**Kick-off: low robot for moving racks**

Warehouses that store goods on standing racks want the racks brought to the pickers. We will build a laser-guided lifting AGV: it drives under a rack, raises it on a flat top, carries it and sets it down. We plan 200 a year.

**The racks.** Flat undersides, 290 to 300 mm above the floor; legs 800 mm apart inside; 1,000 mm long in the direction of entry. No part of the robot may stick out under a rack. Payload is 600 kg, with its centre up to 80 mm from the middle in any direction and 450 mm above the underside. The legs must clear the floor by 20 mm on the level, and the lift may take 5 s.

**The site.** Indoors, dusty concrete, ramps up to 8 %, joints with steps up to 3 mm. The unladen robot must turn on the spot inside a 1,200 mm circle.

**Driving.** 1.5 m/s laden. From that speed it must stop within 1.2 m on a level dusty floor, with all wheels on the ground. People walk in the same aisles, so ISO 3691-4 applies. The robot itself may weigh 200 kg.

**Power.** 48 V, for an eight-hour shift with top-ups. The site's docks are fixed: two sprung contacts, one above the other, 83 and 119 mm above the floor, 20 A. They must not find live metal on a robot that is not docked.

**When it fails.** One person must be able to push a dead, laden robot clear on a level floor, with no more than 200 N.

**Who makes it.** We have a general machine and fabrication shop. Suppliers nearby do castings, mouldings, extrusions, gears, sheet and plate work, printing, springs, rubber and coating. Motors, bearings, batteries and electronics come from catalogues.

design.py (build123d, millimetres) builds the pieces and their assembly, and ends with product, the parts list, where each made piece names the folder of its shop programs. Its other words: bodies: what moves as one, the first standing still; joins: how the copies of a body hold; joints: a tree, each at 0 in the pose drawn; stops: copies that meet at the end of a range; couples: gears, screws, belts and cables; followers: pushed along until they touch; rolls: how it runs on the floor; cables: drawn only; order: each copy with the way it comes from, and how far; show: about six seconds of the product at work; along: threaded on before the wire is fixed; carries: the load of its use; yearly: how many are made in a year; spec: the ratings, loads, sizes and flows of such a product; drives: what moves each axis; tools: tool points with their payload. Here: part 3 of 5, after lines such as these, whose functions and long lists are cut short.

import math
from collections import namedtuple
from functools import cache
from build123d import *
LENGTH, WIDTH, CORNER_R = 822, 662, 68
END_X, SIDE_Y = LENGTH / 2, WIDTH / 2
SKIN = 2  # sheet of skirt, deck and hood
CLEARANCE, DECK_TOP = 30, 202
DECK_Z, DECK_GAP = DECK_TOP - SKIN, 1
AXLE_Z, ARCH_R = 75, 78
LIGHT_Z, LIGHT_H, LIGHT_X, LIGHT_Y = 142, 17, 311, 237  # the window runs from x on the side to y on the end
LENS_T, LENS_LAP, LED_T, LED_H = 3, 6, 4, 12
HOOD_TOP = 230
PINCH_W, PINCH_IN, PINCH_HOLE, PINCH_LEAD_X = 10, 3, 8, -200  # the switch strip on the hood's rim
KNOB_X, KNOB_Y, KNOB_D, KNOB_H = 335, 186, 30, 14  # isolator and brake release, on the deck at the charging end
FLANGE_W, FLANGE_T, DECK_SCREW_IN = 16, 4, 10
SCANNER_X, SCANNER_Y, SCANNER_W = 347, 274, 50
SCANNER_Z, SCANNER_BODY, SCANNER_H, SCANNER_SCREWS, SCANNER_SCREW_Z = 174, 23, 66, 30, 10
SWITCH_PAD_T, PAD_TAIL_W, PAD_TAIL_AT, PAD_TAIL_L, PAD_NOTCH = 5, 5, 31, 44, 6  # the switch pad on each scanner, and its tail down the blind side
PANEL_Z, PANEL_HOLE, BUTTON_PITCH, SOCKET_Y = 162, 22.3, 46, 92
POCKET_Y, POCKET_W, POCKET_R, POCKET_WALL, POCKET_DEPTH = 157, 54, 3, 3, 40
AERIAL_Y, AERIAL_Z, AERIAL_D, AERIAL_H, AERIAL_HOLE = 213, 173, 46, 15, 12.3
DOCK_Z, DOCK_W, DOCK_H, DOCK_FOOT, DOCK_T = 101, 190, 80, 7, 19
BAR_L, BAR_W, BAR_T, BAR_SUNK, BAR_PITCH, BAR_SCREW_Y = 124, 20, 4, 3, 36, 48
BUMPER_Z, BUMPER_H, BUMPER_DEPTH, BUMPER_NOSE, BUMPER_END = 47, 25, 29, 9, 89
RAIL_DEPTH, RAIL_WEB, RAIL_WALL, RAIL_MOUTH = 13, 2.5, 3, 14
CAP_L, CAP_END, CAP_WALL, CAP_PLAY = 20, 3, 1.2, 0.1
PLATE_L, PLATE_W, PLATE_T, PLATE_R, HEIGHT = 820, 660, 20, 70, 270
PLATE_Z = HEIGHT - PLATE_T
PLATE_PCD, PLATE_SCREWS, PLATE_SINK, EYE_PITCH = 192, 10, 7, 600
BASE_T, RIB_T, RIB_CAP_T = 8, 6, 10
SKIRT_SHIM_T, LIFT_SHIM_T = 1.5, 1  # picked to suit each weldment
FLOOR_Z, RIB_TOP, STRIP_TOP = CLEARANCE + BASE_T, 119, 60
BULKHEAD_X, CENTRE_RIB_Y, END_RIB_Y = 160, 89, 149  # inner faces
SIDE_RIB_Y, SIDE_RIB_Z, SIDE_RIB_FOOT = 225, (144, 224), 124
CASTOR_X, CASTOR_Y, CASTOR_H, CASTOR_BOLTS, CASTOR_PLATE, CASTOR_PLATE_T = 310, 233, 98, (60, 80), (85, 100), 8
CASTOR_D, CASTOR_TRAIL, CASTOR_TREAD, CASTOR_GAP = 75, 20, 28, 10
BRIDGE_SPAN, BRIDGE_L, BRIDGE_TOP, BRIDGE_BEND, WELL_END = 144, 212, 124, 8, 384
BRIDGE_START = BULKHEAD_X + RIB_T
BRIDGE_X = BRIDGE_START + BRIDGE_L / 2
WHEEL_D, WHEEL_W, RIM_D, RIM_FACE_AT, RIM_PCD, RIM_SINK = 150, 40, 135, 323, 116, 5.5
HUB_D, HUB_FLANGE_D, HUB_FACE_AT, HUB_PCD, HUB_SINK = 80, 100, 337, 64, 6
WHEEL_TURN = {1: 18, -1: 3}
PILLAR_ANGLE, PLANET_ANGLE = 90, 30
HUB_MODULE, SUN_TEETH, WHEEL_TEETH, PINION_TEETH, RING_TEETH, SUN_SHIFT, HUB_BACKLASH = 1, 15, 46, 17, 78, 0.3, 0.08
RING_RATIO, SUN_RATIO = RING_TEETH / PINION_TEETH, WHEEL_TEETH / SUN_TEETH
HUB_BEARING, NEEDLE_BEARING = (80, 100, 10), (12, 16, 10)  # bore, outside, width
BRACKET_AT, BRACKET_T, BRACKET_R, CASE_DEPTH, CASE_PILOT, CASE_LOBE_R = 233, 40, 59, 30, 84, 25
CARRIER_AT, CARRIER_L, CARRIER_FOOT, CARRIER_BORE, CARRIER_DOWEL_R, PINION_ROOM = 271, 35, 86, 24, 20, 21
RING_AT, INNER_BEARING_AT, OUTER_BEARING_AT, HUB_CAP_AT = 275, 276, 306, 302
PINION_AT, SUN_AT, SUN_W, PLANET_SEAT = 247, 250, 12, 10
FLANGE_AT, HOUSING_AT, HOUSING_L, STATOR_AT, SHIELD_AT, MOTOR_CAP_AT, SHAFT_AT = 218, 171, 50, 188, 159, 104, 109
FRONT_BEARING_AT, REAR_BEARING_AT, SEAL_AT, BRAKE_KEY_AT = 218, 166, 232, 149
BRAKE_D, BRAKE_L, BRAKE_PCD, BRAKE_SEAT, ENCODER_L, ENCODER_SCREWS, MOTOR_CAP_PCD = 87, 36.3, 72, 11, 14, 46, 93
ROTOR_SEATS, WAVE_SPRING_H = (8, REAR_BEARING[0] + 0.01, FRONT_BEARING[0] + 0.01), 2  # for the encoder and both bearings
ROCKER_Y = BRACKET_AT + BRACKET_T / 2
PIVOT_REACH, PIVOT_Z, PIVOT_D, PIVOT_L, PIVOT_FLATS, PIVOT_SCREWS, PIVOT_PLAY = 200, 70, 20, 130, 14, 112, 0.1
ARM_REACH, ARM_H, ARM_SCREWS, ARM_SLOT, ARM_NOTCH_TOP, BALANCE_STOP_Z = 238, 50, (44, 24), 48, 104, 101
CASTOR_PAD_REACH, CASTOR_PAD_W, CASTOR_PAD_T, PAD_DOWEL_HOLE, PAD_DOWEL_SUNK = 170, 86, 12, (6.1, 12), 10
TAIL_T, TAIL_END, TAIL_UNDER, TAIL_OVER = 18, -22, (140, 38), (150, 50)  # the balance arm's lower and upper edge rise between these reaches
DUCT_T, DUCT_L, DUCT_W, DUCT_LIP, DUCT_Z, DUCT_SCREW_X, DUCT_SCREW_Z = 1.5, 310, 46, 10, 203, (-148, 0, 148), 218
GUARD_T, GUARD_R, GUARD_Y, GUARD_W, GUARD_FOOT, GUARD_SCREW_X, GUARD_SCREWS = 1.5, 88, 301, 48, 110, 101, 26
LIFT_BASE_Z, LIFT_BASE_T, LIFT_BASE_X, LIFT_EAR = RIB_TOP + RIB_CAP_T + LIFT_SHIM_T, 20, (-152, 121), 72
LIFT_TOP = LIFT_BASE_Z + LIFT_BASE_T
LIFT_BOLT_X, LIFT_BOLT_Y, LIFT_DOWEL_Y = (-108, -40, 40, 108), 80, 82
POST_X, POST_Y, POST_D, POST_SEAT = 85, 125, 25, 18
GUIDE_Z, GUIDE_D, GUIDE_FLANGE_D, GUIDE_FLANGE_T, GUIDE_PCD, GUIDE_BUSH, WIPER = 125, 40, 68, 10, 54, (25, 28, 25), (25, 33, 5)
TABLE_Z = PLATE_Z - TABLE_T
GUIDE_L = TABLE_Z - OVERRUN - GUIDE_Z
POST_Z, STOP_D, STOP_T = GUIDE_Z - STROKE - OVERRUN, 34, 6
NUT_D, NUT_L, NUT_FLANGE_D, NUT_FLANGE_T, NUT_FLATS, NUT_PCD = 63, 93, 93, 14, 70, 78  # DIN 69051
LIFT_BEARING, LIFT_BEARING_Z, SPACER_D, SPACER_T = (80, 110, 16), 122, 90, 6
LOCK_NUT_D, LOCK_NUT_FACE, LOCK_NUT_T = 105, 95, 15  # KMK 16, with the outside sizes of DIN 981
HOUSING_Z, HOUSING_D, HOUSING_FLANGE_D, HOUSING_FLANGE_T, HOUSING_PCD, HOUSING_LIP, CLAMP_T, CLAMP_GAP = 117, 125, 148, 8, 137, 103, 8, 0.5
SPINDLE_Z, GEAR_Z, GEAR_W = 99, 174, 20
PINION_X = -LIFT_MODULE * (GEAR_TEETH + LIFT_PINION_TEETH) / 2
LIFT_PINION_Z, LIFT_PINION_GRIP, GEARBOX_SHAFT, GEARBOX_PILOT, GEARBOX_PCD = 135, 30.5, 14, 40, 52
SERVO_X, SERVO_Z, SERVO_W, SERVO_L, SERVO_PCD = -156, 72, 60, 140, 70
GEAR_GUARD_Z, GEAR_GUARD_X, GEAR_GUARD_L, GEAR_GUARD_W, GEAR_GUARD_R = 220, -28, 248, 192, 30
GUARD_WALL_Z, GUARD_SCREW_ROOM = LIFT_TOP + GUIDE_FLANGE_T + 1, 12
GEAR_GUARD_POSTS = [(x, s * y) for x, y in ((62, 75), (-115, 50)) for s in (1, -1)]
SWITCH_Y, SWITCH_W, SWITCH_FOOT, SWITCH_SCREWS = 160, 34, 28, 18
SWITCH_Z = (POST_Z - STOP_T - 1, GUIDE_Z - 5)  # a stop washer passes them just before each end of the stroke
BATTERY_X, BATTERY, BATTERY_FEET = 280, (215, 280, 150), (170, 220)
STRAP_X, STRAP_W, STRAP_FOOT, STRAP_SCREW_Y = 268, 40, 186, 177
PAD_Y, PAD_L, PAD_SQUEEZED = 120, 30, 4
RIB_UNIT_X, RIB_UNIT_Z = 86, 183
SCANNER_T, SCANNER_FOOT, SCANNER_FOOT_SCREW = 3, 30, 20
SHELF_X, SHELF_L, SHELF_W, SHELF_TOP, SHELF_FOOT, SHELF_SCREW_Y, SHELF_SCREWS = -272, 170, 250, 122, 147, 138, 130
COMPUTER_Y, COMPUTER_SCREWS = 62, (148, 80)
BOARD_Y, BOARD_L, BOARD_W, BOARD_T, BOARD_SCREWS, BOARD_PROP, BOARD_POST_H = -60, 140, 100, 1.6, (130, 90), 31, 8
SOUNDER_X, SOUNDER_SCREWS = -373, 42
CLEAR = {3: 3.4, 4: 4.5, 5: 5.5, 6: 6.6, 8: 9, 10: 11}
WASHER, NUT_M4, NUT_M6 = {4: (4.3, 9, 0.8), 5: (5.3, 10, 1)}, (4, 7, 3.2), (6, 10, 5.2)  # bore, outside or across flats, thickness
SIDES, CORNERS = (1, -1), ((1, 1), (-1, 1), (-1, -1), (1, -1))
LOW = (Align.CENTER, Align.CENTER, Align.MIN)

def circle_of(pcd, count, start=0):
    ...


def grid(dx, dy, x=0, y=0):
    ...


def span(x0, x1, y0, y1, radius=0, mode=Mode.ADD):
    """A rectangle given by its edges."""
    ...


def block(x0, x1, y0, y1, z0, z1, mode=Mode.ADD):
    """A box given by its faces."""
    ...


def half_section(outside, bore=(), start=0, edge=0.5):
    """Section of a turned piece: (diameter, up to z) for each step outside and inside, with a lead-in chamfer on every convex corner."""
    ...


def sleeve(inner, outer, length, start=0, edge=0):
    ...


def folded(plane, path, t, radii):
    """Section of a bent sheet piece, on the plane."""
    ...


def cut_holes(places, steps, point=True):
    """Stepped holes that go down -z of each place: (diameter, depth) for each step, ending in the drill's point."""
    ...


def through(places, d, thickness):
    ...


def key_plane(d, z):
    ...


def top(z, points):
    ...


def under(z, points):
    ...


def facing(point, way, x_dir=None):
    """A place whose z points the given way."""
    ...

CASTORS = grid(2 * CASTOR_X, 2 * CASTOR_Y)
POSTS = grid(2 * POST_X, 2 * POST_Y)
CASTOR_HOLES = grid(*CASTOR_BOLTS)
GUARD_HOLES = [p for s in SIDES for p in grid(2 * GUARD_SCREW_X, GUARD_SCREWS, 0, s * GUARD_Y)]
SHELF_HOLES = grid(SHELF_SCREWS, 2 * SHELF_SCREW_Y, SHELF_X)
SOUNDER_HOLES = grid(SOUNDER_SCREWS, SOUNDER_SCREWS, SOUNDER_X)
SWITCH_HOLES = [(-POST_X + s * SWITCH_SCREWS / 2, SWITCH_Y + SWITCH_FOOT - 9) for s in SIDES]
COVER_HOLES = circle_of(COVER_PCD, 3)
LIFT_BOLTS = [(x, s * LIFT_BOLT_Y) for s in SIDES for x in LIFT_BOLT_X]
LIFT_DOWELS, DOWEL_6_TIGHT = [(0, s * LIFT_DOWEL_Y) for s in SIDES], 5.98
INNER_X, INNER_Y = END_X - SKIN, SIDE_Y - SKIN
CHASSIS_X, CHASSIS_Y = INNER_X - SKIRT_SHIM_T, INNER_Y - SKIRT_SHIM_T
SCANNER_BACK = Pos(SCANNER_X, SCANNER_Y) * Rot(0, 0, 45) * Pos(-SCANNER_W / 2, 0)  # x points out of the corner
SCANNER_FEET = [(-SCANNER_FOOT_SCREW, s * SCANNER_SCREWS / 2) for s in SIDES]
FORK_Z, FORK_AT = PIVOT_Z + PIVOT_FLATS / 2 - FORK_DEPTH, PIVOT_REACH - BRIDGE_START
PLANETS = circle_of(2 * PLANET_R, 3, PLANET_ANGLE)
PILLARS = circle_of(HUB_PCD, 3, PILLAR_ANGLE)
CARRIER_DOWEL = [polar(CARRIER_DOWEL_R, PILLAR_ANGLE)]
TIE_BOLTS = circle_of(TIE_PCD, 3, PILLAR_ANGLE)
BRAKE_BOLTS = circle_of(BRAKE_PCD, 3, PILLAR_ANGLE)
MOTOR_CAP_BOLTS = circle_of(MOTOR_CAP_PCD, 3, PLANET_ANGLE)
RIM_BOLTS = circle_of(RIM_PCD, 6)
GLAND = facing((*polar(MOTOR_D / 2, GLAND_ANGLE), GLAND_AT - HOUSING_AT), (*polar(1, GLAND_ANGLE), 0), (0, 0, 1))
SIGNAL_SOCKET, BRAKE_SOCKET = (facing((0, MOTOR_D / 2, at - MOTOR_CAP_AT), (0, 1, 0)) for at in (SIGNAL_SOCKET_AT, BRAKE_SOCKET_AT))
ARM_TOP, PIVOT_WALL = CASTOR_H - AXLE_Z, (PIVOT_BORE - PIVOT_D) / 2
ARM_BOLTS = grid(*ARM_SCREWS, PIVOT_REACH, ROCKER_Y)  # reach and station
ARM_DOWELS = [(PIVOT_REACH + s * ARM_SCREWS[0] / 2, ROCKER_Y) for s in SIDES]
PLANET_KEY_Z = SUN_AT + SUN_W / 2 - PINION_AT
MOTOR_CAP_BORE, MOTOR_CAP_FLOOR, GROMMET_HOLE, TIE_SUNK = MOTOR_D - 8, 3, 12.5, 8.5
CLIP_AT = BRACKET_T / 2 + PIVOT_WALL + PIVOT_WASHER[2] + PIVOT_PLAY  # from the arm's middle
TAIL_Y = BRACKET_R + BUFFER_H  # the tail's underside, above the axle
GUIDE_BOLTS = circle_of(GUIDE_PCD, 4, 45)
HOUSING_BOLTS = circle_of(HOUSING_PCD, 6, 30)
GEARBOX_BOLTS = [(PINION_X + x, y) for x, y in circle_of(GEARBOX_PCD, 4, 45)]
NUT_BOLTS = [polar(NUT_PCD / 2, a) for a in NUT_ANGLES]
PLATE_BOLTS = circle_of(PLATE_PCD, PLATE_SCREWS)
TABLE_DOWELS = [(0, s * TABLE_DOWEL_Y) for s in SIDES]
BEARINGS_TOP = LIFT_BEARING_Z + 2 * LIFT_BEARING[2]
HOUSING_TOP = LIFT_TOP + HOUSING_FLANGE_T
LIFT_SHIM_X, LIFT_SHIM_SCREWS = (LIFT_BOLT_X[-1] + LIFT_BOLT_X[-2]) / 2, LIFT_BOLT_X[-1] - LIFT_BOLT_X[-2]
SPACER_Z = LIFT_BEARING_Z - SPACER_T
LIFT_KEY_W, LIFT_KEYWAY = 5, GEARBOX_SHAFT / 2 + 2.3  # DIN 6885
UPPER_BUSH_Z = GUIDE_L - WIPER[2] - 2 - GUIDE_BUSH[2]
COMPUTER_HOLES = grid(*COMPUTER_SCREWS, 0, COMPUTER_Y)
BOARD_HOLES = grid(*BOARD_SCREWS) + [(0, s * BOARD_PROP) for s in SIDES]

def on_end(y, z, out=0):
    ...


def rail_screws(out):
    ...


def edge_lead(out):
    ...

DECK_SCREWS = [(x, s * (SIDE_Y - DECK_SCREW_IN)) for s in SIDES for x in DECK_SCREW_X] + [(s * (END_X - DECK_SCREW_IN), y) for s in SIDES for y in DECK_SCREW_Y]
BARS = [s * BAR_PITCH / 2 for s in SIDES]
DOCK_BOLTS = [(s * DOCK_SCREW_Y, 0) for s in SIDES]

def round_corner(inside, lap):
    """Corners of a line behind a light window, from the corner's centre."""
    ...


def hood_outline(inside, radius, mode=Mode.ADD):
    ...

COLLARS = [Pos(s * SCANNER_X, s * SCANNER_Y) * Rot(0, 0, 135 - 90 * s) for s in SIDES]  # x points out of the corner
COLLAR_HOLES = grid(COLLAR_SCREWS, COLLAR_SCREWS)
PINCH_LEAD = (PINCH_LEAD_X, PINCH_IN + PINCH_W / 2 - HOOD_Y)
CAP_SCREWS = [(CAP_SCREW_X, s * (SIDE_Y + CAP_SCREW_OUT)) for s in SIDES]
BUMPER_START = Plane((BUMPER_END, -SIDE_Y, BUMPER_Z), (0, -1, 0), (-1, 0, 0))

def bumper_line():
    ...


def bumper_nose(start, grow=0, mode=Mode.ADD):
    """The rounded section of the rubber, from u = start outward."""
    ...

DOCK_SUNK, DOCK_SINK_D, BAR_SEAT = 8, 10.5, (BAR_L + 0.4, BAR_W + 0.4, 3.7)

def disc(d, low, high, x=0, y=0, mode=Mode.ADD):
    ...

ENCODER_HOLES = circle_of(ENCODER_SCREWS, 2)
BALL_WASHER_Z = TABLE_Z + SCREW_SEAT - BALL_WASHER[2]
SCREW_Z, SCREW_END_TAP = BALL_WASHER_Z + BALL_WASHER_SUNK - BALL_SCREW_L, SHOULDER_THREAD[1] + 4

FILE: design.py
GEARBOX_AXIS, GEARBOX_BACK = SERVO_Z - LIFT_BASE_Z, SERVO_X - PINION_X
GEARBOX_TIP = LIFT_PINION_Z + LIFT_PINION_GRIP - 0.5 - LIFT_BASE_Z
SERVO_BOLTS = circle_of(SERVO_PCD, 4, 45)
SERVO_FACE = facing((GEARBOX_BACK, 0, GEARBOX_AXIS), (-1, 0, 0))


@cache
def make_gearbox_case():
    """The output flange lies on z = 0; the motor comes in from -x."""
    with BuildPart() as case:
        block(-31, 31, -31, 31, -10, 0)
        block(GEARBOX_BACK, 31, -31, 31, GEARBOX_AXIS - 31, GEARBOX_AXIS + 31)
        chamfer(case.edges().filter_by(Axis.Z), 1)
        disc(60, GEARBOX_AXIS, -10)
        disc(GEARBOX_PILOT - 0.04, 0, 3)
        disc(17.1, GEARBOX_AXIS, 3, mode=Mode.SUBTRACT)
        disc(48, GEARBOX_AXIS + 10, -12, mode=Mode.SUBTRACT)
        cut_holes([SERVO_FACE], [(50, 3.5), (22.1, 8), (30.1, 14.2), (22.1, 8 - GEARBOX_BACK)], point=False)
        through([SERVO_FACE * Pos(p) for p in SERVO_BOLTS], 5, 10)
        through(top(0, circle_of(GEARBOX_PCD, 4, 45)), 5, 12)
    return case.part


@cache
def make_gearbox_output():
    seat = LIFT_PINION_Z - LIFT_BASE_Z
    with BuildPart() as shaft:
        revolve(half_section([(47, -12.1), (17, seat), (GEARBOX_SHAFT - 0.01, GEARBOX_TIP)], start=GEARBOX_AXIS + 11.1), Axis.Z)
        block(0, GEARBOX_SHAFT / 2 + 2, -LIFT_KEY_W / 2, LIFT_KEY_W / 2, seat + 2.5, seat + 27.5)
        through(top(GEARBOX_TIP, [(0, 0)]), 5, 14)
    return shaft.part


@cache
def make_gearbox_input():
    """Drawn below the motor's face, like the motor's shaft."""
    with BuildPart() as hub:
        disc(22, GEARBOX_BACK - 7.9, -4)
        disc(30, -14.1, -8.1)  # its bearing
        disc(GEARBOX_SHAFT, -31, -4, mode=Mode.SUBTRACT)
        block(0, LIFT_KEYWAY, -LIFT_KEY_W / 2, LIFT_KEY_W / 2, -31, -4, Mode.SUBTRACT)
    return hub.part


SERVO_FLANGE, SERVO_PLUGS = 8, {"power": 62, "brake": 90, "feedback": 118}


@cache
def make_servo_case():
    """Its face lies on z = 0, the body above."""
    with BuildPart() as case:
        Box(SERVO_W, SERVO_W, SERVO_L, align=LOW)
        for x, y in grid(SERVO_W, SERVO_W):  # room for the screws
            block(x - 10.5, x + 10.5, y - 10.5, y + 10.5, SERVO_FLANGE, SERVO_L, Mode.SUBTRACT)
        disc(49.96, -3, 0)
        for z in SERVO_PLUGS.values():
            block(-SERVO_W / 2 - 12, 0, -8, 8, z - 9, z + 9)
        disc(GEARBOX_SHAFT + 0.1, -3, 15, mode=Mode.SUBTRACT)
        disc(31, 15, 70, mode=Mode.SUBTRACT)
        through(top(SERVO_FLANGE, SERVO_BOLTS), CLEAR[5], SERVO_FLANGE)
    return case.part


@cache
def make_servo_rotor():
    with BuildPart() as rotor:
        revolve(half_section([(GEARBOX_SHAFT - 0.01, 15.1), (30, 69.9)], start=-30), Axis.Z)
        block(0, GEARBOX_SHAFT / 2 + 2, -LIFT_KEY_W / 2, LIFT_KEY_W / 2, -27, -7)
    return rotor.part


SWITCH_NOSE, SWITCH_L = SWITCH_Y - POST_Y - STOP_D / 2 - 1, 34


@cache
def make_lift_switch():
    """M8 x 1 barrel; z = 0 is the bracket's face toward the post."""
    with BuildPart() as switch:
        revolve(half_section([(8, SWITCH_L - SWITCH_NOSE)], start=-SWITCH_NOSE), Axis.Z)
    return switch.part


# ================================================================ Bought electrics
# Each unit has the case and the terminals of its kind. Leads of 10 mm2 end in ring lugs on M6 studs, or in box clamps. The others pass their holes with ferrules only,
# and then go into the spring clamps of a plug, which latches and is coded for its own header. Each plug is drawn as the block that it fills
UNIT_FLANGE, UNIT_EAR, SOCKET_DEPTH, LATCH, CLAMP_DEPTH = 3, 16, 4, (4, 2), 8
POWER_STUD_D, POWER_STUD_L, POWER_STUD_BOSS, SIGNAL_PITCH, POWER_PITCH = 6, 14, 18, 3.5, 7.62
RJ45, SMA = (12, 9, 24), (9, 9, 16)  # plugs: length, width, and how far they stand out


def signal(poles):
    """Two rows of poles, for 1.5 mm2 and 8 A."""
    return SIGNAL_PITCH * poles / 2 + 1, 13, 15


def power(poles):
    """For 6 mm2 and 41 A."""
    return POWER_PITCH * poles + 1, 15, 24


def ears(x, y=0):
    return [(-x, -y), (x, y)]


# lid: plugs, laid out by rows = (columns, pitches, middle). end: plugs on the -x end, with their y and z.
# studs: x, y, height of the boss, and the lug's direction. clamps: which end, y, z and the hole.
Unit = namedtuple("Unit", "body holes lid rows end studs clamps", defaults=({}, (1, (0, 0), (0, 0)), {}, {}, {}))
UNITS = {
    "Battery": Unit(BATTERY, [], {"data": signal(4), "wake": signal(4)}, (1, (0, 40), (-65, 0)), studs={"plus": (-70, 90, 3, 180), "minus": (-70, -100, 3, 180)}),
    "Main fuse": Unit((52, 26, 18), ears(32), studs={"in": (-15, 0, 2, 180), "out": (15, 0, 2, 0)}),
    "Isolator": Unit((60, 54, 62), ears(36, 10), clamps={"in": (-1, -10, 42, 8), "out": (1, 10, 42, 8)}),
    "Contactor": Unit((48, 42, 52), ears(30, 12), end={"coil": (signal(4), 10, 16), "mirror": (signal(4), 10, 40)}, studs={"in": (0, 12, 2, 0), "out": (0, -12, 2, 0)}),
    "Precharge module": Unit((60, 40, 22), ears(36), {"control": signal(4), "coil": signal(4), "buses": signal(4)}, (3, (22, 0), (0, 0))),
    "Distribution block": Unit((150, 84, 36), ears(81), {"left": power(2), "dock": power(2), "precharge": signal(4), "right": power(2), "chopper": power(2), "socket": power(2), "lift": power(2), "converter": power(2)},
                               (3, (26, 23), (-38, 9)), studs={"switched": (15, 7, 18, 90), "to contactor": (39, 7, 18, 90), "plus": (65, 23, 2, 0), "minus": (65, -23, 2, 0)}),
    "Charge relay": Unit((52, 34, 44), ears(32, 9), {"supply": power(2), "dock": power(2)}, (2, (28, 0), (0, 0)), {"coil": (signal(4), 9, 30)}),
    "Brake chopper": Unit((115, 70, 28), ears(64), {"link": power(2)}, (1, (0, 0), (-44, 0))),
    "Converter": Unit((74, 74, 32), ears(43), {"reserve": signal(4), "board": signal(4), "supply": power(2), "brakes": signal(4)}, (2, (28, 32), (-6, 0))),
    # 20 AA cells stand 5 by 4 in 73 x 58 x 51, beside their charger
    "Reserve battery": Unit((98, 63, 56), ears(55), {"charge": signal(4), "release": signal(4)}, (1, (0, 28), (-38, 0))),
    "Release switch": Unit((43, 43, 55), ears(28), clamps={"brakes": (-1, -11, 42, 6), "reserve": (-1, 11, 42, 6)}),
    "Servo drive": Unit((96, 72, 33), ears(54, 24), {"feedback": signal(14), "sto": signal(8), "encoder out": signal(8), "supply": power(2), "bus in": signal(4), "bus out": signal(4)},
                        (4, (23, 34), (0, 0)), {"motor": (power(4), 18, 23)}),
    "Safety controller": Unit((140, 104, 40), [(0, s * 58) for s in SIDES], {
        "near scanner": signal(12), "near pad": signal(4), "switch strip": signal(4), "brakes": signal(4), "emergency stop": signal(4), "board": signal(4),
        "near edge": signal(4), "contactor": signal(4), "far edge": signal(4), "far pad": signal(4), "far scanner": signal(12), "lift sto": signal(8),
        "mirror": signal(4), "right sto": signal(8), "right encoder": signal(8), "left encoder": signal(8), "left sto": signal(8)}, (6, (22, 32), (0, 0))),
    "Brake module": Unit((88, 54, 30), ears(50), {name: signal(4) for name in ("safety", "supply", "release", "lift", "right", "left")}, (3, (26, 26), (0, 0))),
    "Network switch": Unit((95, 64, 25), ears(54), {name: RJ45 for name in ("service", "near scanner", "computer", "radio", "far scanner")}, (5, (18, 0), (0, 0))),
    "Radio": Unit((115, 77, 26), ears(64), {"network": RJ45, "near aerial": SMA, "far aerial": SMA}, (1, (0, 22), (-44, 4))),
    "Computer": Unit((134, 100, 36), grid(*COMPUTER_SCREWS), {"pendant": signal(8), "network": RJ45, "board": signal(4), "battery": signal(4), "drives": signal(4)}, (5, (26, 0), (0, -34))),
}
FINNED, SWITCHED = ("Servo drive", "Converter", "Brake chopper", "Computer"), ("Isolator", "Release switch")


def on_tab(z):
    return "Bulkhead", 0, Pos(0, z - FLOOR_Z) * Rot(0, 180, 0)


def on_side_rib(copy, end):
    return "Side rib", copy, Pos(end * RIB_UNIT_X, RIB_UNIT_Z - SIDE_RIB_Z[0], RIB_T / 2)


def on_bridge(x, y, turn=0):
    seat = Pos(x - math.copysign(BRIDGE_X, x), y - math.copysign(CASTOR_Y, y), BRIDGE_TOP - FLOOR_Z) * Rot(0, 0, turn)
    return "Castor bridge" if x > 0 else "Rocker bridge", int(y < 0), seat


SEATS = {  # the piece that carries each unit, which copy, and the place on it
    "Converter": [("Rocker bulkhead", 0, Pos(-168, 79 - FLOOR_Z, RIB_T))], "Main fuse": [on_tab(150)], "Precharge module": [on_tab(196)],
    "Servo drive": [on_side_rib(0, 1), on_side_rib(1, 1), on_bridge(-204, CASTOR_Y, 90)],  # left wheel, right wheel, lift
    "Radio": [on_side_rib(0, -1)], "Brake chopper": [on_side_rib(1, -1)],
    "Contactor": [on_bridge(205, -187)], "Distribution block": [on_bridge(257, -257)], "Isolator": [on_bridge(KNOB_X, -KNOB_Y)],
    "Reserve battery": [on_bridge(205, CASTOR_Y, 90)], "Charge relay": [on_bridge(264, CASTOR_Y, 90)], "Release switch": [on_bridge(KNOB_X, KNOB_Y)],
    "Safety controller": [on_bridge(-234, -CASTOR_Y, 90)], "Network switch": [on_bridge(-277, CASTOR_Y, 90)], "Brake module": [on_bridge(-342, CASTOR_Y, 90)],
    "Computer": [("Control shelf", 0, Pos(0, COMPUTER_Y, SHELF_TOP - FLOOR_Z))], "Battery": [("Base plate", 0, Pos(BATTERY_X, 0, BASE_T))]}


def unit_holes(carrier):
    """Where a piece is tapped for the units that its copies carry."""
    places = [(seat * Pos(hole)).position for name, seats in SEATS.items() for on, _, seat in seats if on == carrier for hole in UNITS[name].holes]
    return sorted({(round(p.X, 3), round(p.Y, 3)) for p in places})

def plugs_of(name):
    """Each plug's size and place."""
    unit = UNITS[name]
    (length, _, height), (columns, (dx, dy), (x, y)) = unit.body, unit.rows
    rows = math.ceil(len(unit.lid) / columns)
    return {**{plug: (size, Pos(x + dx * (k % columns - (columns - 1) / 2), y - dy * (k // columns - (rows - 1) / 2), height) * Rot(0, 0, 90)) for k, (plug, size) in enumerate(unit.lid.items())},
            **{plug: (size, facing((-length / 2, y, z), (-1, 0, 0))) for plug, (size, y, z) in unit.end.items()}}


def studs_of(name):
    return {stud: Pos(x, y, UNITS[name].body[2] + boss) * Rot(0, 0, turn) for stud, (x, y, boss, turn) in UNITS[name].studs.items()}


def clamps_of(name):
    return {clamp: (d, facing((end * UNITS[name].body[0] / 2, y, z), (end, 0, 0))) for clamp, (end, y, z, d) in UNITS[name].clamps.items()}


def terminals(name):
    """A unit's headers, studs and box clamps."""
    for (length, width, _), place in plugs_of(name).values():
        with Locations(place):
            Box(length, width, 2 * SOCKET_DEPTH, mode=Mode.SUBTRACT)
    for place in studs_of(name).values():
        x, y, z = place.position
        disc(POWER_STUD_BOSS, UNITS[name].body[2], z, x, y)
        disc(POWER_STUD_D, z, z + POWER_STUD_L, x, y)
    for d, place in clamps_of(name).values():
        through([place], d, CLAMP_DEPTH)


@cache
def make_unit(name):
    (length, width, height), holes = UNITS[name][:2]
    with BuildPart() as unit:
        Box(length, width, height, align=LOW)
        fillet(unit.edges().filter_by(Axis.Z), 2)
        with BuildSketch():
            with Locations(*holes):
                RectangleRounded(UNIT_EAR, UNIT_EAR, 2)
        extrude(amount=UNIT_FLANGE)
        if name in FINNED:
            with Locations(*[(0, s * width / 2, UNIT_FLANGE) for s in SIDES]):
                with GridLocations(10, 0, int(length / 10) - 1, 1):
                    Box(5, 8, height, align=LOW, mode=Mode.SUBTRACT)
        if name in SWITCHED:  # the boss for its knob's shaft
            revolve(sleeve(8, 26, 6, height), Axis.Z)
        through(top(UNIT_FLANGE, holes), CLEAR[4], UNIT_FLANGE)
        terminals(name)
    return unit.part


@cache
def make_plugs(name):
    with BuildPart() as plugs:
        for (length, width, height), place in plugs_of(name).values():
            with Locations(place):
                block(-length / 2, length / 2, -width / 2, width / 2, -SOCKET_DEPTH, height)
                block(-LATCH[0] / 2, LATCH[0] / 2, 0, width / 2 + LATCH[1], 0, height / 2)
    return plugs.part


@cache
def make_knob(name):
    """Its shaft reaches up through the deck, where a hand gets at it under the loaded plate."""
    deck = DECK_TOP - BRIDGE_TOP
    with BuildPart() as knob:
        revolve(half_section([(8, deck - 4), (KNOB_D, deck + 2)], start=UNITS[name].body[2]), Axis.Z)
        with BuildSketch(Plane.XY.offset(deck)):
            SlotOverall(KNOB_D - 2, 7)
        extrude(amount=KNOB_H)
    return knob.part


@cache
def make_battery():
    with BuildPart() as battery:
        Box(*BATTERY, align=LOW)
        fillet(battery.edges().filter_by(Axis.Z), 8)
        for x, y in grid(*BATTERY_FEET):  # feet that locate it in the base plate
            disc(16, -5, 0, x, y)
        for s in SIDES:  # grips
            block(-45, 45, s * (BATTERY[1] / 2 - 15), s * BATTERY[1], BATTERY[2] - 40, BATTERY[2] - 15, Mode.SUBTRACT)
        terminals("Battery")
    return battery.part


@cache
def make_battery_pad():
    """6 thick when free; it hangs from z = 0 and is drawn a little into the battery."""
    with BuildPart() as pad:
        block(-STRAP_W / 2, STRAP_W / 2, -PAD_L / 2, PAD_L / 2, -PAD_SQUEEZED - 0.3, 0)
    return pad.part


SOUNDER_H = 32


@cache
def make_sounder():
    """It faces down, on z = 0."""
    with BuildPart() as sounder:
        with BuildSketch():
            RectangleRounded(SOUNDER_SCREWS + 10, SOUNDER_SCREWS + 10, 5)
        extrude(amount=UNIT_FLANGE)
        revolve(half_section([(47, 16), (40, SOUNDER_H)], edge=3), Axis.Z)
        Cone(21, 6, 10, align=LOW, mode=Mode.SUBTRACT)
        through(top(UNIT_FLANGE, grid(SOUNDER_SCREWS, SOUNDER_SCREWS)), CLEAR[4], UNIT_FLANGE)
    return sounder.part


SCANNER_PLUGS, SCANNER_PLUG_H = {"network": (4, 11), "outputs and fields": (4, -11)}, 8
SCANNER_HOLES = [facing((-SCANNER_W / 2, s * SCANNER_SCREWS / 2, SCANNER_SCREW_Z), (-1, 0, 0)) for s in SIDES]


# ================================================================ Bought fittings that show
@cache
def make_scanner():
    neck = DECK_TOP + 2 * SKIN - SCANNER_Z
    with BuildPart() as scanner:
        with BuildSketch():
            RectangleRounded(SCANNER_W, SCANNER_W, 6)
        extrude(amount=SCANNER_BODY)
        with BuildSketch(Plane.XZ):  # neck, window and top
            Polygon((0, SCANNER_BODY), (23, SCANNER_BODY), (23, neck), (21, neck), (23.5, SCANNER_H - 14), (25, SCANNER_H - 13), (25, SCANNER_H - 2), (23, SCANNER_H), (0, SCANNER_H), align=None)
        revolve(axis=Axis.Z)
        for x, y in SCANNER_PLUGS.values():
            disc(10, -SCANNER_PLUG_H, 0, x, y)
        through(SCANNER_HOLES, 4, 9)
    return scanner.part


BARREL_D, BARREL_L, BARREL_BACK, PANEL_NUT_T = 22, 16, 34, 2.5
BARREL = [(13, -26), (20, -BARREL_L), (BARREL_D, 0)]  # plug, contact block and M22 x 1 thread behind the panel


@cache
def make_button():
    with BuildPart() as button:
        revolve(half_section([*BARREL, (25, 2.2)], start=-BARREL_BACK), Axis.Z)
        revolve(sleeve(14, 19, 2, 0.7), Axis.Z, mode=Mode.SUBTRACT)
    return button.part


@cache
def make_socket(height):
    with BuildPart() as socket:
        revolve(half_section([*BARREL, (27, height), (20, height + 4)], start=-BARREL_BACK), Axis.Z)
    return socket.part


@cache
def make_socket_cap():
    """Rubber cap with a grip, and its tether hanging in a loop."""
    with BuildPart() as cap:
        revolve(half_section([(23, 5.5)], edge=0.8), Axis.Z)
        disc(20, 0, 4, mode=Mode.SUBTRACT)
        block(-2, 2, -9, 9, 5, 8)
        with Locations((0, -20.5, 3)):
            Torus(9.5, 1.1)
    return cap.part


@cache
def make_charge_cap():
    with BuildPart() as cap:
        revolve(half_section([(26, 7)], edge=0.8), Axis.Z)
        disc(20, 0, 4, mode=Mode.SUBTRACT)
        with Locations(facing((0, 13, 13), (1, 0, 0))):
            Torus(10, 1.3)
    return cap.part


STOP_RISE = 20


@cache
def make_stop_body():
    with BuildPart() as body:
        revolve(half_section([*BARREL, (29.5, 11), (18, STOP_RISE)], start=-BARREL_BACK), Axis.Z)
    return body.part


@cache
def make_stop_head():
    with BuildPart() as head:
        revolve(half_section([(30, 6), (40, POCKET_DEPTH - STOP_RISE + 3)], edge=0), Axis.Z)
        fillet(head.edges().group_by(Axis.Z)[-1], 4)
    return head.part


AERIAL_STUD = 14


@cache
def make_aerial():
    with BuildPart() as aerial:
        revolve(half_section([(12, 0), (AERIAL_D, AERIAL_H)], start=-AERIAL_STUD, edge=0), Axis.Z)
        fillet(aerial.edges().group_by(Axis.Z)[-1], 2)
        revolve(sleeve(AERIAL_D - 1, AERIAL_D + 2, 0.5, AERIAL_H - 5), Axis.Z, mode=Mode.SUBTRACT)  # the seam of its lid
    return aerial.part


LED_LINE = round_corner(SKIN + LENS_T + LED_T / 2, 0)


@cache
def make_light_strip():
    with BuildPart() as strip:
        extrude(folded(Plane.XY, LED_LINE, LED_T, [CORNER_R - SKIN - LENS_T - LED_T]), LED_H / 2, both=True)
    return strip.part


@cache
def make_safety_edge():
    """Hollow rubber with a contact strip; two barbed lips snap into the rail from the front, and the lead leaves between them."""
    barb, neck = RAIL_DEPTH - RAIL_WALL - 0.4, RAIL_MOUTH / 2 - 0.2
    lip = [(RAIL_DEPTH + 1, neck), (barb, neck), (barb, neck + 1), (barb - 3.6, neck - 0.8), (barb - 3.6, neck - 2.3), (RAIL_DEPTH + 1, neck - 3)]
    with BuildPart() as edge:
        with BuildSketch(BUMPER_START):
            bumper_nose(RAIL_DEPTH)
            for s in SIDES:
                Polygon(*[(u, s * v) for u, v in lip[::s]], align=None)
            span(RAIL_DEPTH + 4, BUMPER_DEPTH - 3, 4 - BUMPER_H / 2, BUMPER_H / 2 - 4, 4, Mode.SUBTRACT)
        sweep(path=bumper_line())
    return edge.part


@cache
def make_switch_strip():
    """Hollow rubber round a contact band, all round the hood's rim: the plate presses a hand on to it before the gap is a finger wide. Its lead leaves through a boss"""
    wall, radius = 2, 2 * PINCH_W
    with BuildPart() as strip:
        with BuildSketch():
            hood_outline(PINCH_IN, radius)
            hood_outline(PINCH_IN + PINCH_W, radius - PINCH_W, Mode.SUBTRACT)
        extrude(amount=PINCH_W)
        fillet(strip.edges().group_by(Axis.Z)[-1], 3)
        with BuildSketch(Plane.XY.offset(wall)):
            hood_outline(PINCH_IN + wall, radius - wall)
            hood_outline(PINCH_IN + PINCH_W - wall, radius - PINCH_W + wall, Mode.SUBTRACT)
        extrude(amount=PINCH_W - 2 * wall, mode=Mode.SUBTRACT)
        block(-0.5, 0.5, 0, WIDTH, 0, PINCH_W, Mode.SUBTRACT)  # its two ends
        disc(PINCH_HOLE - 0.4, -2 * SKIN, 0, *PINCH_LEAD)
    return strip.part


@cache
def make_switch_pad():
    """Hollow rubber over a contact, on a scanner's top; its tail takes the lead down through collar and deck"""
    half, wall = PAD_TAIL_W / 2, 1
    with BuildPart() as pad:
        revolve(half_section([(SCANNER_W, SWITCH_PAD_T)]), Axis.Z)
        block(-PAD_TAIL_AT - half, 0, -half, half, wall, SWITCH_PAD_T - wall)
        block(-PAD_TAIL_AT - half, -PAD_TAIL_AT + half, -half, half, -PAD_TAIL_L, wall)
        disc(SCANNER_W - 4 * wall, wall, SWITCH_PAD_T - wall, mode=Mode.SUBTRACT)
    return pad.part


Lug = namedtuple("Lug", "hole palm t length barrel rise")
DOCK_LUG, POWER_LUG = Lug(4.3, 9.5, 1, 21.8, 6.7, 2.8), Lug(6.4, 12, 2, 28, 8, 4)


@cache
def make_cable_lug(size):
    with BuildPart() as lug:
        disc(size.palm, 0, size.t)
        block(0, 10, -size.palm / 4, size.palm / 4, 0, size.t)
        with Locations(facing((8.3, 0, size.rise), (1, 0, 0))):  # barrel and sleeve
            Cylinder(size.barrel / 2, size.length - 8.3, align=LOW)
        disc(size.hole, 0, size.t, mode=Mode.SUBTRACT)
    return lug.part


# ================================================================ Where every copy stands
HALF_TURNS = [Location(), Rot(0, 0, 180)]
DRIVE = {s: Plane((0, 0, AXLE_Z), (-s, 0, 0), (0, s, 0)).location for s in SIDES}  # left (+y) and right
UPRIGHT_X, UPRIGHT_Y = Plane.YZ.location, Plane.XZ.location  # stand a lying plate up, across or along the robot
FLIP = Rot(180, 0, 0)


def both_ends(*places):
    return [turn * place for turn in HALF_TURNS for place in places]


def in_drives(at, points=((0, 0),), flipped=False):
    return [DRIVE[s] * place for s in SIDES for place in (under if flipped else top)(at, points)]


def on_wheels(at, points=((0, 0),)):
    return [DRIVE[s] * Rot(0, 0, WHEEL_TURN[s]) * place for s in SIDES for place in top(at, points)]


def planet_turn(s):
    return (WHEEL_TURN[s] - PLANET_ANGLE) * RING_RATIO


def on_planets(place):
    return [DRIVE[s] * Pos(p) * Rot(0, 0, PLANET_ANGLE + 120 * k + planet_turn(s)) * place for s in SIDES for k, p in enumerate(PLANETS)]


def on_rotors(place):
    return [DRIVE[s] * Rot(0, 0, PLANET_ANGLE + 180 / SUN_TEETH - planet_turn(s) * SUN_RATIO) * place for s in SIDES]


def on_pivots(at):
    """On both sides of each arm, so far from its middle; z points away from the arm, and x up."""
    return [facing((a * PIVOT_REACH, b * ROCKER_Y + s * at, PIVOT_Z), (0, s, 0), (0, 0, 1)) for a, b in CORNERS for s in SIDES]


def in_corners(points):
    return [(a * x, b * y) for a, b in CORNERS for x, y in points]


def on_posts(*heights):
    return [Pos(x, y, z) for x, y in POSTS for z in heights]


def on_panel(y, z=PANEL_Z, out=0):
    return facing((-END_X - out, y, z), (-1, 0, 0))


BRAKE_BACK = SHIELD_AT - BRAKE_L
NUT_Z = GEAR_Z + GEAR_W
GEARBOX = Pos(PINION_X, 0, LIFT_BASE_Z)
DOCK = on_end(0, DOCK_Z)
DOCK_TOP = DOCK_T - BAR_SUNK + BAR_T
BOARD = Pos(SHELF_X, BOARD_Y, SHELF_TOP + BOARD_POST_H)
TO_CORNER = (Location(), Rot(0, 180, 0), Rot(0, 0, 180), FLIP)  # a flat piece drawn for the first corner, turned into each
LIGHTS = [Pos(a * (END_X - CORNER_R), b * (SIDE_Y - CORNER_R), LIGHT_Z) * turn for (a, b), turn in zip(CORNERS, TO_CORNER)]
SWITCHES = [facing((-POST_X, SWITCH_Y, z), (0, 1, 0)) for z in SWITCH_Z]
PANEL = {"Reset button": on_panel(BUTTON_PITCH), "Start button": on_panel(0), "Stop button": on_panel(-BUTTON_PITCH), "Service socket": on_panel(SOCKET_Y), "Pendant socket": on_panel(-SOCKET_Y),
         "Emergency stop": on_panel(-POCKET_Y, out=-POCKET_DEPTH), "Charge socket": on_panel(POCKET_Y, out=-POCKET_DEPTH)}
BUTTONS = list(PANEL)[:3]
SOCKET_H, CHARGE_SOCKET_H = 4, 14
PIVOT_SEATS = [CASTOR_Y + s * PIVOT_SCREWS / 2 for s in SIDES]
TAILS = [(0, s * ROCKER_Y) for s in SIDES]


def on_terminals(depth):
    return [DOCK * Pos(0, y, -depth) * FLIP for y in BARS]


AT = {
    "Base plate": [Pos(0, 0, CLEARANCE)],
    "Bulkhead": [Pos(BULKHEAD_X, 0, FLOOR_Z) * UPRIGHT_X],
    "Rocker bulkhead": [Pos(-BULKHEAD_X - RIB_T, 0, FLOOR_Z) * UPRIGHT_X],
    "Rocker lug": both_ends(*top(FORK_Z, [(BRIDGE_START, s * y) for s in SIDES for y in PIVOT_SEATS])),
    "Side rib": both_ends(Pos(0, SIDE_RIB_Y, SIDE_RIB_Z[0]) * UPRIGHT_Y),
    "Centre rib": both_ends(Pos(0, -CENTRE_RIB_Y, FLOOR_Z) * UPRIGHT_Y),
    "Rib cap": both_ends(Pos(0, 0, RIB_TOP)),
    "End rib": both_ends(*[Pos(BRIDGE_START, s * (END_RIB_Y + RIB_T / 2), FLOOR_Z) * UPRIGHT_Y for s in SIDES]),
    "Castor bridge": [Pos(BRIDGE_X, s * CASTOR_Y, FLOOR_Z) for s in SIDES],
    "Rocker bridge": [Pos(-BRIDGE_X, s * CASTOR_Y, FLOOR_Z) for s in SIDES],
    "Side strip": both_ends(*[Pos(0, s * (CHASSIS_Y - RIB_T / 2), FLOOR_Z) * UPRIGHT_Y for s in SIDES]),
    "End strip": both_ends(Pos(CHASSIS_X - RIB_T, 0, FLOOR_Z) * UPRIGHT_X),
    "Castor plate": top(CASTOR_H, CASTORS),
    "Castor fork": top(CASTOR_H, CASTORS),
    "Castor wheel": [facing((x + CASTOR_TRAIL, y + s * CASTOR_GAP / 2, CASTOR_D / 2), (0, s, 0)) for x, y in CASTORS for s in SIDES],
    "Castor screw": under(CASTOR_H - CASTOR_PLATE_T, [(x + u, y + v) for x, y in CASTORS for u, v in CASTOR_HOLES]),
    # hub drives
    "Left drive bracket": in_drives(BRACKET_AT)[:1],
    "Right drive bracket": in_drives(BRACKET_AT)[1:],
    "Planet carrier": in_drives(CARRIER_AT),
    "Carrier screw": in_drives(BRACKET_AT + CASE_DEPTH, PILLARS, True),
    "Carrier dowel": in_drives(CARRIER_AT - 6, CARRIER_DOWEL),
    "Cap dowel": in_drives(OUTER_BEARING_AT - 6, CARRIER_DOWEL),
    "Carrier needle bearing": in_drives(CARRIER_AT + 0.5, PLANETS),
    "Cap needle bearing": in_drives(OUTER_BEARING_AT + 0.5, PLANETS),
    "Hub shim": in_drives(OUTER_BEARING_AT + HUB_BEARING[2]),
    "Hub cap": in_drives(HUB_CAP_AT),
    "Hub screw": in_drives(HUB_FACE_AT - HUB_SINK, PILLARS),
    **{f"Wheel bearing {part}": [DRIVE[s] * Pos(0, 0, at) for s in SIDES for at in (INNER_BEARING_AT, OUTER_BEARING_AT)] for part in ("inner ring", "outer ring", "balls")},
    "Ring gear": on_wheels(RING_AT),
    "Wheel rim": on_wheels(RIM_FACE_AT - WHEEL_W),
    "Tyre": on_wheels(RIM_FACE_AT - WHEEL_W),
    "Rim screw": on_wheels(RIM_FACE_AT - RIM_SINK, RIM_BOLTS),
    "Planet pinion": on_planets(Pos(0, 0, PINION_AT)),
    "Planet wheel": on_planets(Pos(0, 0, SUN_AT)),
    "Planet key": on_planets(key_plane(PLANET_SEAT, PINION_AT + PLANET_KEY_Z).location),
    "Planet circlip": on_planets(Pos(0, 0, SUN_AT - 1)),
    "Motor flange": in_drives(FLANGE_AT),
    "Shaft seal": in_drives(SEAL_AT),
    "Motor housing": in_drives(HOUSING_AT),
    "Stator": in_drives(STATOR_AT),
    "Stator windings": in_drives(STATOR_AT),
    "Rotor shaft": on_rotors(Pos(0, 0, SHAFT_AT)),
    "Magnet ring": on_rotors(Pos(0, 0, STATOR_AT - 2)),
    "Brake key": on_rotors(key_plane(BRAKE_SEAT, BRAKE_KEY_AT).location),
    **{f"{which} bearing {part} ring": in_drives(at) for which, at in (("Front", FRONT_BEARING_AT), ("Rear", REAR_BEARING_AT)) for part in ("inner", "outer")},
    "Wave spring": in_drives(REAR_BEARING_AT - WAVE_SPRING_H),
    "End shield": in_drives(SHIELD_AT),
    "Tie bolt": in_drives(SHIELD_AT + TIE_SUNK, TIE_BOLTS, True),
    "Brake": in_drives(SHIELD_AT, flipped=True),
    "Brake disc": on_rotors(Pos(0, 0, SHIELD_AT) * FLIP),
    "Brake screw": in_drives(BRAKE_BACK, BRAKE_BOLTS, True),
    "Encoder": in_drives(BRAKE_BACK, flipped=True),
    "Encoder disc": in_drives(BRAKE_BACK, flipped=True),
    "Encoder screw": in_drives(BRAKE_BACK - 2, ENCODER_HOLES, True),
    "Motor cap": in_drives(MOTOR_CAP_AT),
    "Cap grommet": in_drives(MOTOR_CAP_AT),
    "Motor cap screw": in_drives(MOTOR_CAP_AT, MOTOR_CAP_BOLTS, True),
    "Motor gland": [DRIVE[s] * Pos(0, 0, HOUSING_AT) * GLAND for s in SIDES],
    "Signal socket": [DRIVE[s] * Pos(0, 0, MOTOR_CAP_AT) * SIGNAL_SOCKET for s in SIDES],
    "Brake socket": [DRIVE[s] * Pos(0, 0, MOTOR_CAP_AT) * BRAKE_SOCKET for s in SIDES],
    # rockers
    "Balance arm": [Pos(x, y + BRACKET_T / 2, AXLE_Z) * UPRIGHT_Y for x, y in TAILS],
    "Buffer": top(AXLE_Z + TAIL_Y, TAILS),
    "Buffer screw": top(AXLE_Z + TAIL_Y + TAIL_T, TAILS),
    "Rocker pin": [facing((a * PIVOT_REACH, b * CASTOR_Y, PIVOT_Z), (0, b, 0), (0, 0, 1)) for a, b in CORNERS],
    "Pivot bush": on_pivots(BRACKET_T / 2),
    "Pivot washer": on_pivots(BRACKET_T / 2 + PIVOT_WALL),
    "Pivot circlip": on_pivots(CLIP_AT),
    "Pivot screw": under(PIVOT_Z - PIVOT_FLATS / 2, in_corners([(PIVOT_REACH, y) for y in PIVOT_SEATS])),
    "Castor pad": [Pos(x, y, CASTOR_H + CASTOR_PAD_T / 2) * turn for (x, y), turn in zip(CASTORS, TO_CORNER)],
    "Pad dowel": top(CASTOR_H - PAD_DOWEL_SUNK, in_corners(ARM_DOWELS)),
    "Arm screw": under(CASTOR_H - ARM_H, in_corners(ARM_BOLTS)),
    "Cable tray": both_ends(Pos(0, SIDE_RIB_Y + RIB_T / 2, DUCT_Z)),
    "Cable tray screw": both_ends(*[facing((x, SIDE_RIB_Y + RIB_T / 2 + DUCT_T, DUCT_SCREW_Z), (0, 1, 0)) for x in DUCT_SCREW_X]),
    "Wheel guard": both_ends(Pos(0, GUARD_Y, FLOOR_Z)),
    "Wheel guard screw": top(FLOOR_Z + GUARD_T, GUARD_HOLES),
    # lift
    "Screw cover": [Pos(0, 0, FLOOR_Z)],
    "Screw cover screw": top(FLOOR_Z + 4, COVER_HOLES),
    "Lift base": [Pos(0, 0, LIFT_BASE_Z)],
    "Lift dowel": top(RIB_TOP + 1, LIFT_DOWELS),
    "Lift shim": top(LIFT_BASE_Z - LIFT_SHIM_T, grid(2 * LIFT_SHIM_X, 2 * LIFT_BOLT_Y)),
    "Lift bolt": top(LIFT_TOP, LIFT_BOLTS),
    "Gearbox": [GEARBOX],
    "Gearbox output": [GEARBOX],
    "Gearbox input": [GEARBOX * SERVO_FACE],
    "Gearbox screw": top(LIFT_TOP, GEARBOX_BOLTS),
    "Lift servo": [GEARBOX * SERVO_FACE],
    "Lift servo rotor": [GEARBOX * SERVO_FACE],
    "Servo screw": [GEARBOX * SERVO_FACE * Pos(*p, SERVO_FLANGE) for p in SERVO_BOLTS],
    "Lift pinion": [Pos(PINION_X, 0, LIFT_PINION_Z)],
    "Pinion washer": [Pos(PINION_X, 0, LIFT_PINION_Z + LIFT_PINION_GRIP)],
    "Pinion screw": [Pos(PINION_X, 0, LIFT_PINION_Z + LIFT_PINION_GRIP + 2)],
    "Bearing housing": [Pos(0, 0, HOUSING_Z)],
    **{f"Lift bearing {part}": [Pos(0, 0, LIFT_BEARING_Z + k * LIFT_BEARING[2]) for k in (0, 1)] for part in ("inner ring", "outer ring", "balls")},
    "Clamp ring": [Pos(0, 0, BEARINGS_TOP)],
    "Housing screw": top(HOUSING_TOP + CLAMP_GAP + CLAMP_T, HOUSING_BOLTS),
    "Nut spindle": [Pos(0, 0, SPINDLE_Z)],
    "Bearing spacer": [Pos(0, 0, SPACER_Z)],
    "Spindle lock nut": [Pos(0, 0, SPACER_Z - LOCK_NUT_T)],
    "Lift gear": [Pos(0, 0, GEAR_Z)],
    "Ball nut": [Pos(0, 0, NUT_Z)],
    "Ball screw": [Pos(0, 0, SCREW_Z)],
    "Ball nut screw": top(NUT_Z + NUT_FLANGE_T, NUT_BOLTS),
    "Guard standoff": top(LIFT_TOP, GEAR_GUARD_POSTS),
    "Gear guard": [Pos(0, 0, GEAR_GUARD_Z)],
    "Guard wall": [Pos(GEAR_GUARD_X, 0, GUARD_WALL_Z) * turn for turn in HALF_TURNS],
    "Gear guard screw": top(GEAR_GUARD_Z + SKIN, GEAR_GUARD_POSTS),
    "Guide housing": on_posts(GUIDE_Z),
    "Guide bush": on_posts(GUIDE_Z, GUIDE_Z + UPPER_BUSH_Z),
    "Post wiper": on_posts(GUIDE_Z + GUIDE_L - WIPER[2] - 1),
    "Guide screw": top(LIFT_TOP + GUIDE_FLANGE_T, [(x + u, y + v) for x, y in POSTS for u, v in GUIDE_BOLTS]),
    "Guide post": on_posts(POST_Z),
    "Stop washer": on_posts(POST_Z - STOP_T),
    "Stop screw": under(POST_Z - STOP_T, POSTS),
    "Lift table": [Pos(0, 0, TABLE_Z)],
    "Post screw": on_posts(PLATE_Z),
    "Cone seat": [Pos(0, 0, BALL_WASHER_Z)],
    "Spherical washer": [Pos(0, 0, BALL_WASHER_Z)],
    "Screw end spring": [Pos(0, 0, PLATE_Z)],
    "Screw end screw": [Pos(0, 0, BALL_WASHER_Z)],
    "Plate dowel": top(PLATE_Z - 10, TABLE_DOWELS),
    "Lift plate": [Pos(0, 0, PLATE_Z)],
    "Plate screw": top(HEIGHT - PLATE_SINK, PLATE_BOLTS),
    "Switch bracket": [Pos(-POST_X, SWITCH_Y, FLOOR_Z)],
    "Switch bracket screw": top(FLOOR_Z + SKIN, SWITCH_HOLES),
    "Lift switch": SWITCHES,
    "Switch back nut": [place * Pos(0, 0, SKIN) for place in SWITCHES],
    "Switch front nut": [place * FLIP for place in SWITCHES],
    # electrics
    "Battery strap": [Pos(STRAP_X, 0, BRIDGE_TOP)],
    "Battery pad": top(FLOOR_Z + BATTERY[2] + PAD_SQUEEZED, [(STRAP_X, s * PAD_Y) for s in SIDES]),
    "Strap screw": top(BRIDGE_TOP + SKIN, [(STRAP_X, s * STRAP_SCREW_Y) for s in SIDES]),
    "Scanner bracket": both_ends(Pos(0, 0, BRIDGE_TOP) * SCANNER_BACK),
    "Scanner foot screw": both_ends(*[SCANNER_BACK * place for place in top(BRIDGE_TOP + SCANNER_T, SCANNER_FEET)]),
    "Scanner": both_ends(SCANNER_BACK * Pos(SCANNER_W / 2, 0, SCANNER_Z)),
    "Switch pad": both_ends(SCANNER_BACK * Pos(SCANNER_W / 2, 0, SCANNER_Z + SCANNER_H)),
    "Scanner screw": both_ends(*[SCANNER_BACK * Pos(SCANNER_W / 2 - SCANNER_T, 0, SCANNER_Z) * hole for hole in SCANNER_HOLES]),
    "Control shelf": [Pos(SHELF_X, 0, FLOOR_Z)],
    "Computer nut": under(SHELF_TOP - SKIN, [(x + SHELF_X, y) for x, y in COMPUTER_HOLES]),
    "Board nut": [BOARD * place for place in under(-BOARD_POST_H - SKIN, BOARD_HOLES)],
    "Shelf screw": top(FLOOR_Z + SKIN, SHELF_HOLES),
    "Board standoff": [BOARD * place for place in top(-BOARD_POST_H, BOARD_HOLES)],
    "IO board": [BOARD],
    "Board screw": [BOARD * place for place in top(BOARD_T, BOARD_HOLES)],
    "Sounder": [Pos(SOUNDER_X, 0, FLOOR_Z)],
    "Sounder screw": top(FLOOR_Z + UNIT_FLANGE, SOUNDER_HOLES),
    # skirt, deck and bumpers
    "Charging skirt": HALF_TURNS[:1],
    "Control skirt": HALF_TURNS[1:],

    "Side flange": both_ends(Pos(0, INNER_Y - FLANGE_W / 2, DECK_Z - FLANGE_T)),
    "End flange": both_ends(Pos(INNER_X - FLANGE_W / 2, 0, DECK_Z - FLANGE_T) * Rot(0, 0, 90)),
    "Pocket tube": [on_panel(s * POCKET_Y, out=-POCKET_DEPTH) for s in SIDES],
    "Pocket back": [on_panel(s * POCKET_Y, out=-POCKET_DEPTH - SKIN) for s in SIDES],
    "Light lens": LIGHTS,
    "Light strip": LIGHTS,
    **{name: [place] for name, place in PANEL.items()},
    **{f"{name} light": [PANEL[name] * Pos(0, 0, 0.7)] for name in BUTTONS},
    **{f"{name} cap": [PANEL[name] * Pos(0, 0, h)] for name, h in (("Service socket", SOCKET_H), ("Pendant socket", SOCKET_H), ("Charge socket", CHARGE_SOCKET_H))},
    "Emergency stop head": [PANEL["Emergency stop"] * Pos(0, 0, STOP_RISE)],
    "Panel nut": [place * Pos(0, 0, -SKIN) * FLIP for place in PANEL.values()],
    "Aerial": [on_panel(s * AERIAL_Y, AERIAL_Z) for s in SIDES],
    "Aerial nut": [on_panel(s * AERIAL_Y, AERIAL_Z, -SKIN) * FLIP for s in SIDES],
    "Charging block": [DOCK],
    "Contact bar": [DOCK * Pos(0, y, DOCK_T - BAR_SUNK) for y in BARS],
    "Bar screw": [DOCK * place for place in top(DOCK_TOP, grid(2 * BAR_SCREW_Y, BAR_PITCH))],
    "Terminal screw": [DOCK * Pos(0, y, DOCK_TOP) for y in BARS],
    "Terminal washer": on_terminals(0),
    "Terminal nut": on_terminals(WASHER[4][2]),
    "Cable lug": on_terminals(WASHER[4][2] + NUT_M4[2]),
    "Lug nut": on_terminals(WASHER[4][2] + NUT_M4[2] + DOCK_LUG.t),
    "Block washer": [DOCK * place for place in top(DOCK_T - DOCK_SUNK, DOCK_BOLTS)],
    "Block screw": [DOCK * place for place in top(DOCK_T - DOCK_SUNK + WASHER[5][2], DOCK_BOLTS)],
    "Block nut": [DOCK * place for place in under(-SKIN, DOCK_BOLTS)],
    "Side shim": both_ends(*[Pos(0, s * (INNER_Y - SKIRT_SHIM_T / 2), BUMPER_Z) * UPRIGHT_Y for s in SIDES]),
    "End shim": both_ends(Pos(CHASSIS_X, 0, BUMPER_Z) * UPRIGHT_X),
    "Bumper rail": HALF_TURNS,
    "Rail screw": both_ends(*rail_screws(RAIL_WEB)),
    "Lead grommet": both_ends(edge_lead(RAIL_WEB)),
    "Safety edge": HALF_TURNS,
    **{f"{hand} bumper cap": both_ends(facing((BUMPER_END - CAP_END, s * SIDE_Y, BUMPER_Z + CAP_PLAY), (1, 0, 0), (0, s, 0))) for hand, s in zip(("Left", "Right"), SIDES)},
    "Bumper cap screw": both_ends(*under(BUMPER_Z - BUMPER_H / 2 - CAP_WALL, CAP_SCREWS)),
    "Deck": [Pos(0, 0, DECK_Z)],
    "Hood wall": both_ends(Pos(0, 0, DECK_TOP)),
    "Hood top": [Pos(0, 0, HOOD_TOP - SKIN)],
    "Switch strip": [Pos(0, 0, HOOD_TOP)],
    "Scanner collar": [Pos(0, 0, DECK_TOP) * place for place in COLLARS],
    "Collar screw": [place * hole for place in COLLARS for hole in top(DECK_TOP + SKIN, COLLAR_HOLES)],
    "Deck screw": top(DECK_TOP, DECK_SCREWS),
}
for name, seats in SEATS.items():
    for part in [name] + [f"{name} plugs"] * bool(plugs_of(name)) + [f"{name} knob"] * (name in SWITCHED):
        AT[part] = [AT[carrier][copy] * seat for carrier, copy, seat in seats]
UNIT_SCREWS = [(name, place * Pos(*hole, UNIT_FLANGE)) for name in SEATS for place in AT[name] for hole in UNITS[name].holes]
UNIT_STUDS = [(name, AT[name][0] * stud) for name in SEATS for stud in studs_of(name).values()]
AT["Unit screw"] = [place for _, place in UNIT_SCREWS]
AT["Power lug"] = [place for _, place in UNIT_STUDS]
AT["Power lug nut"] = [place * Pos(0, 0, POWER_LUG.t) for _, place in UNIT_STUDS]
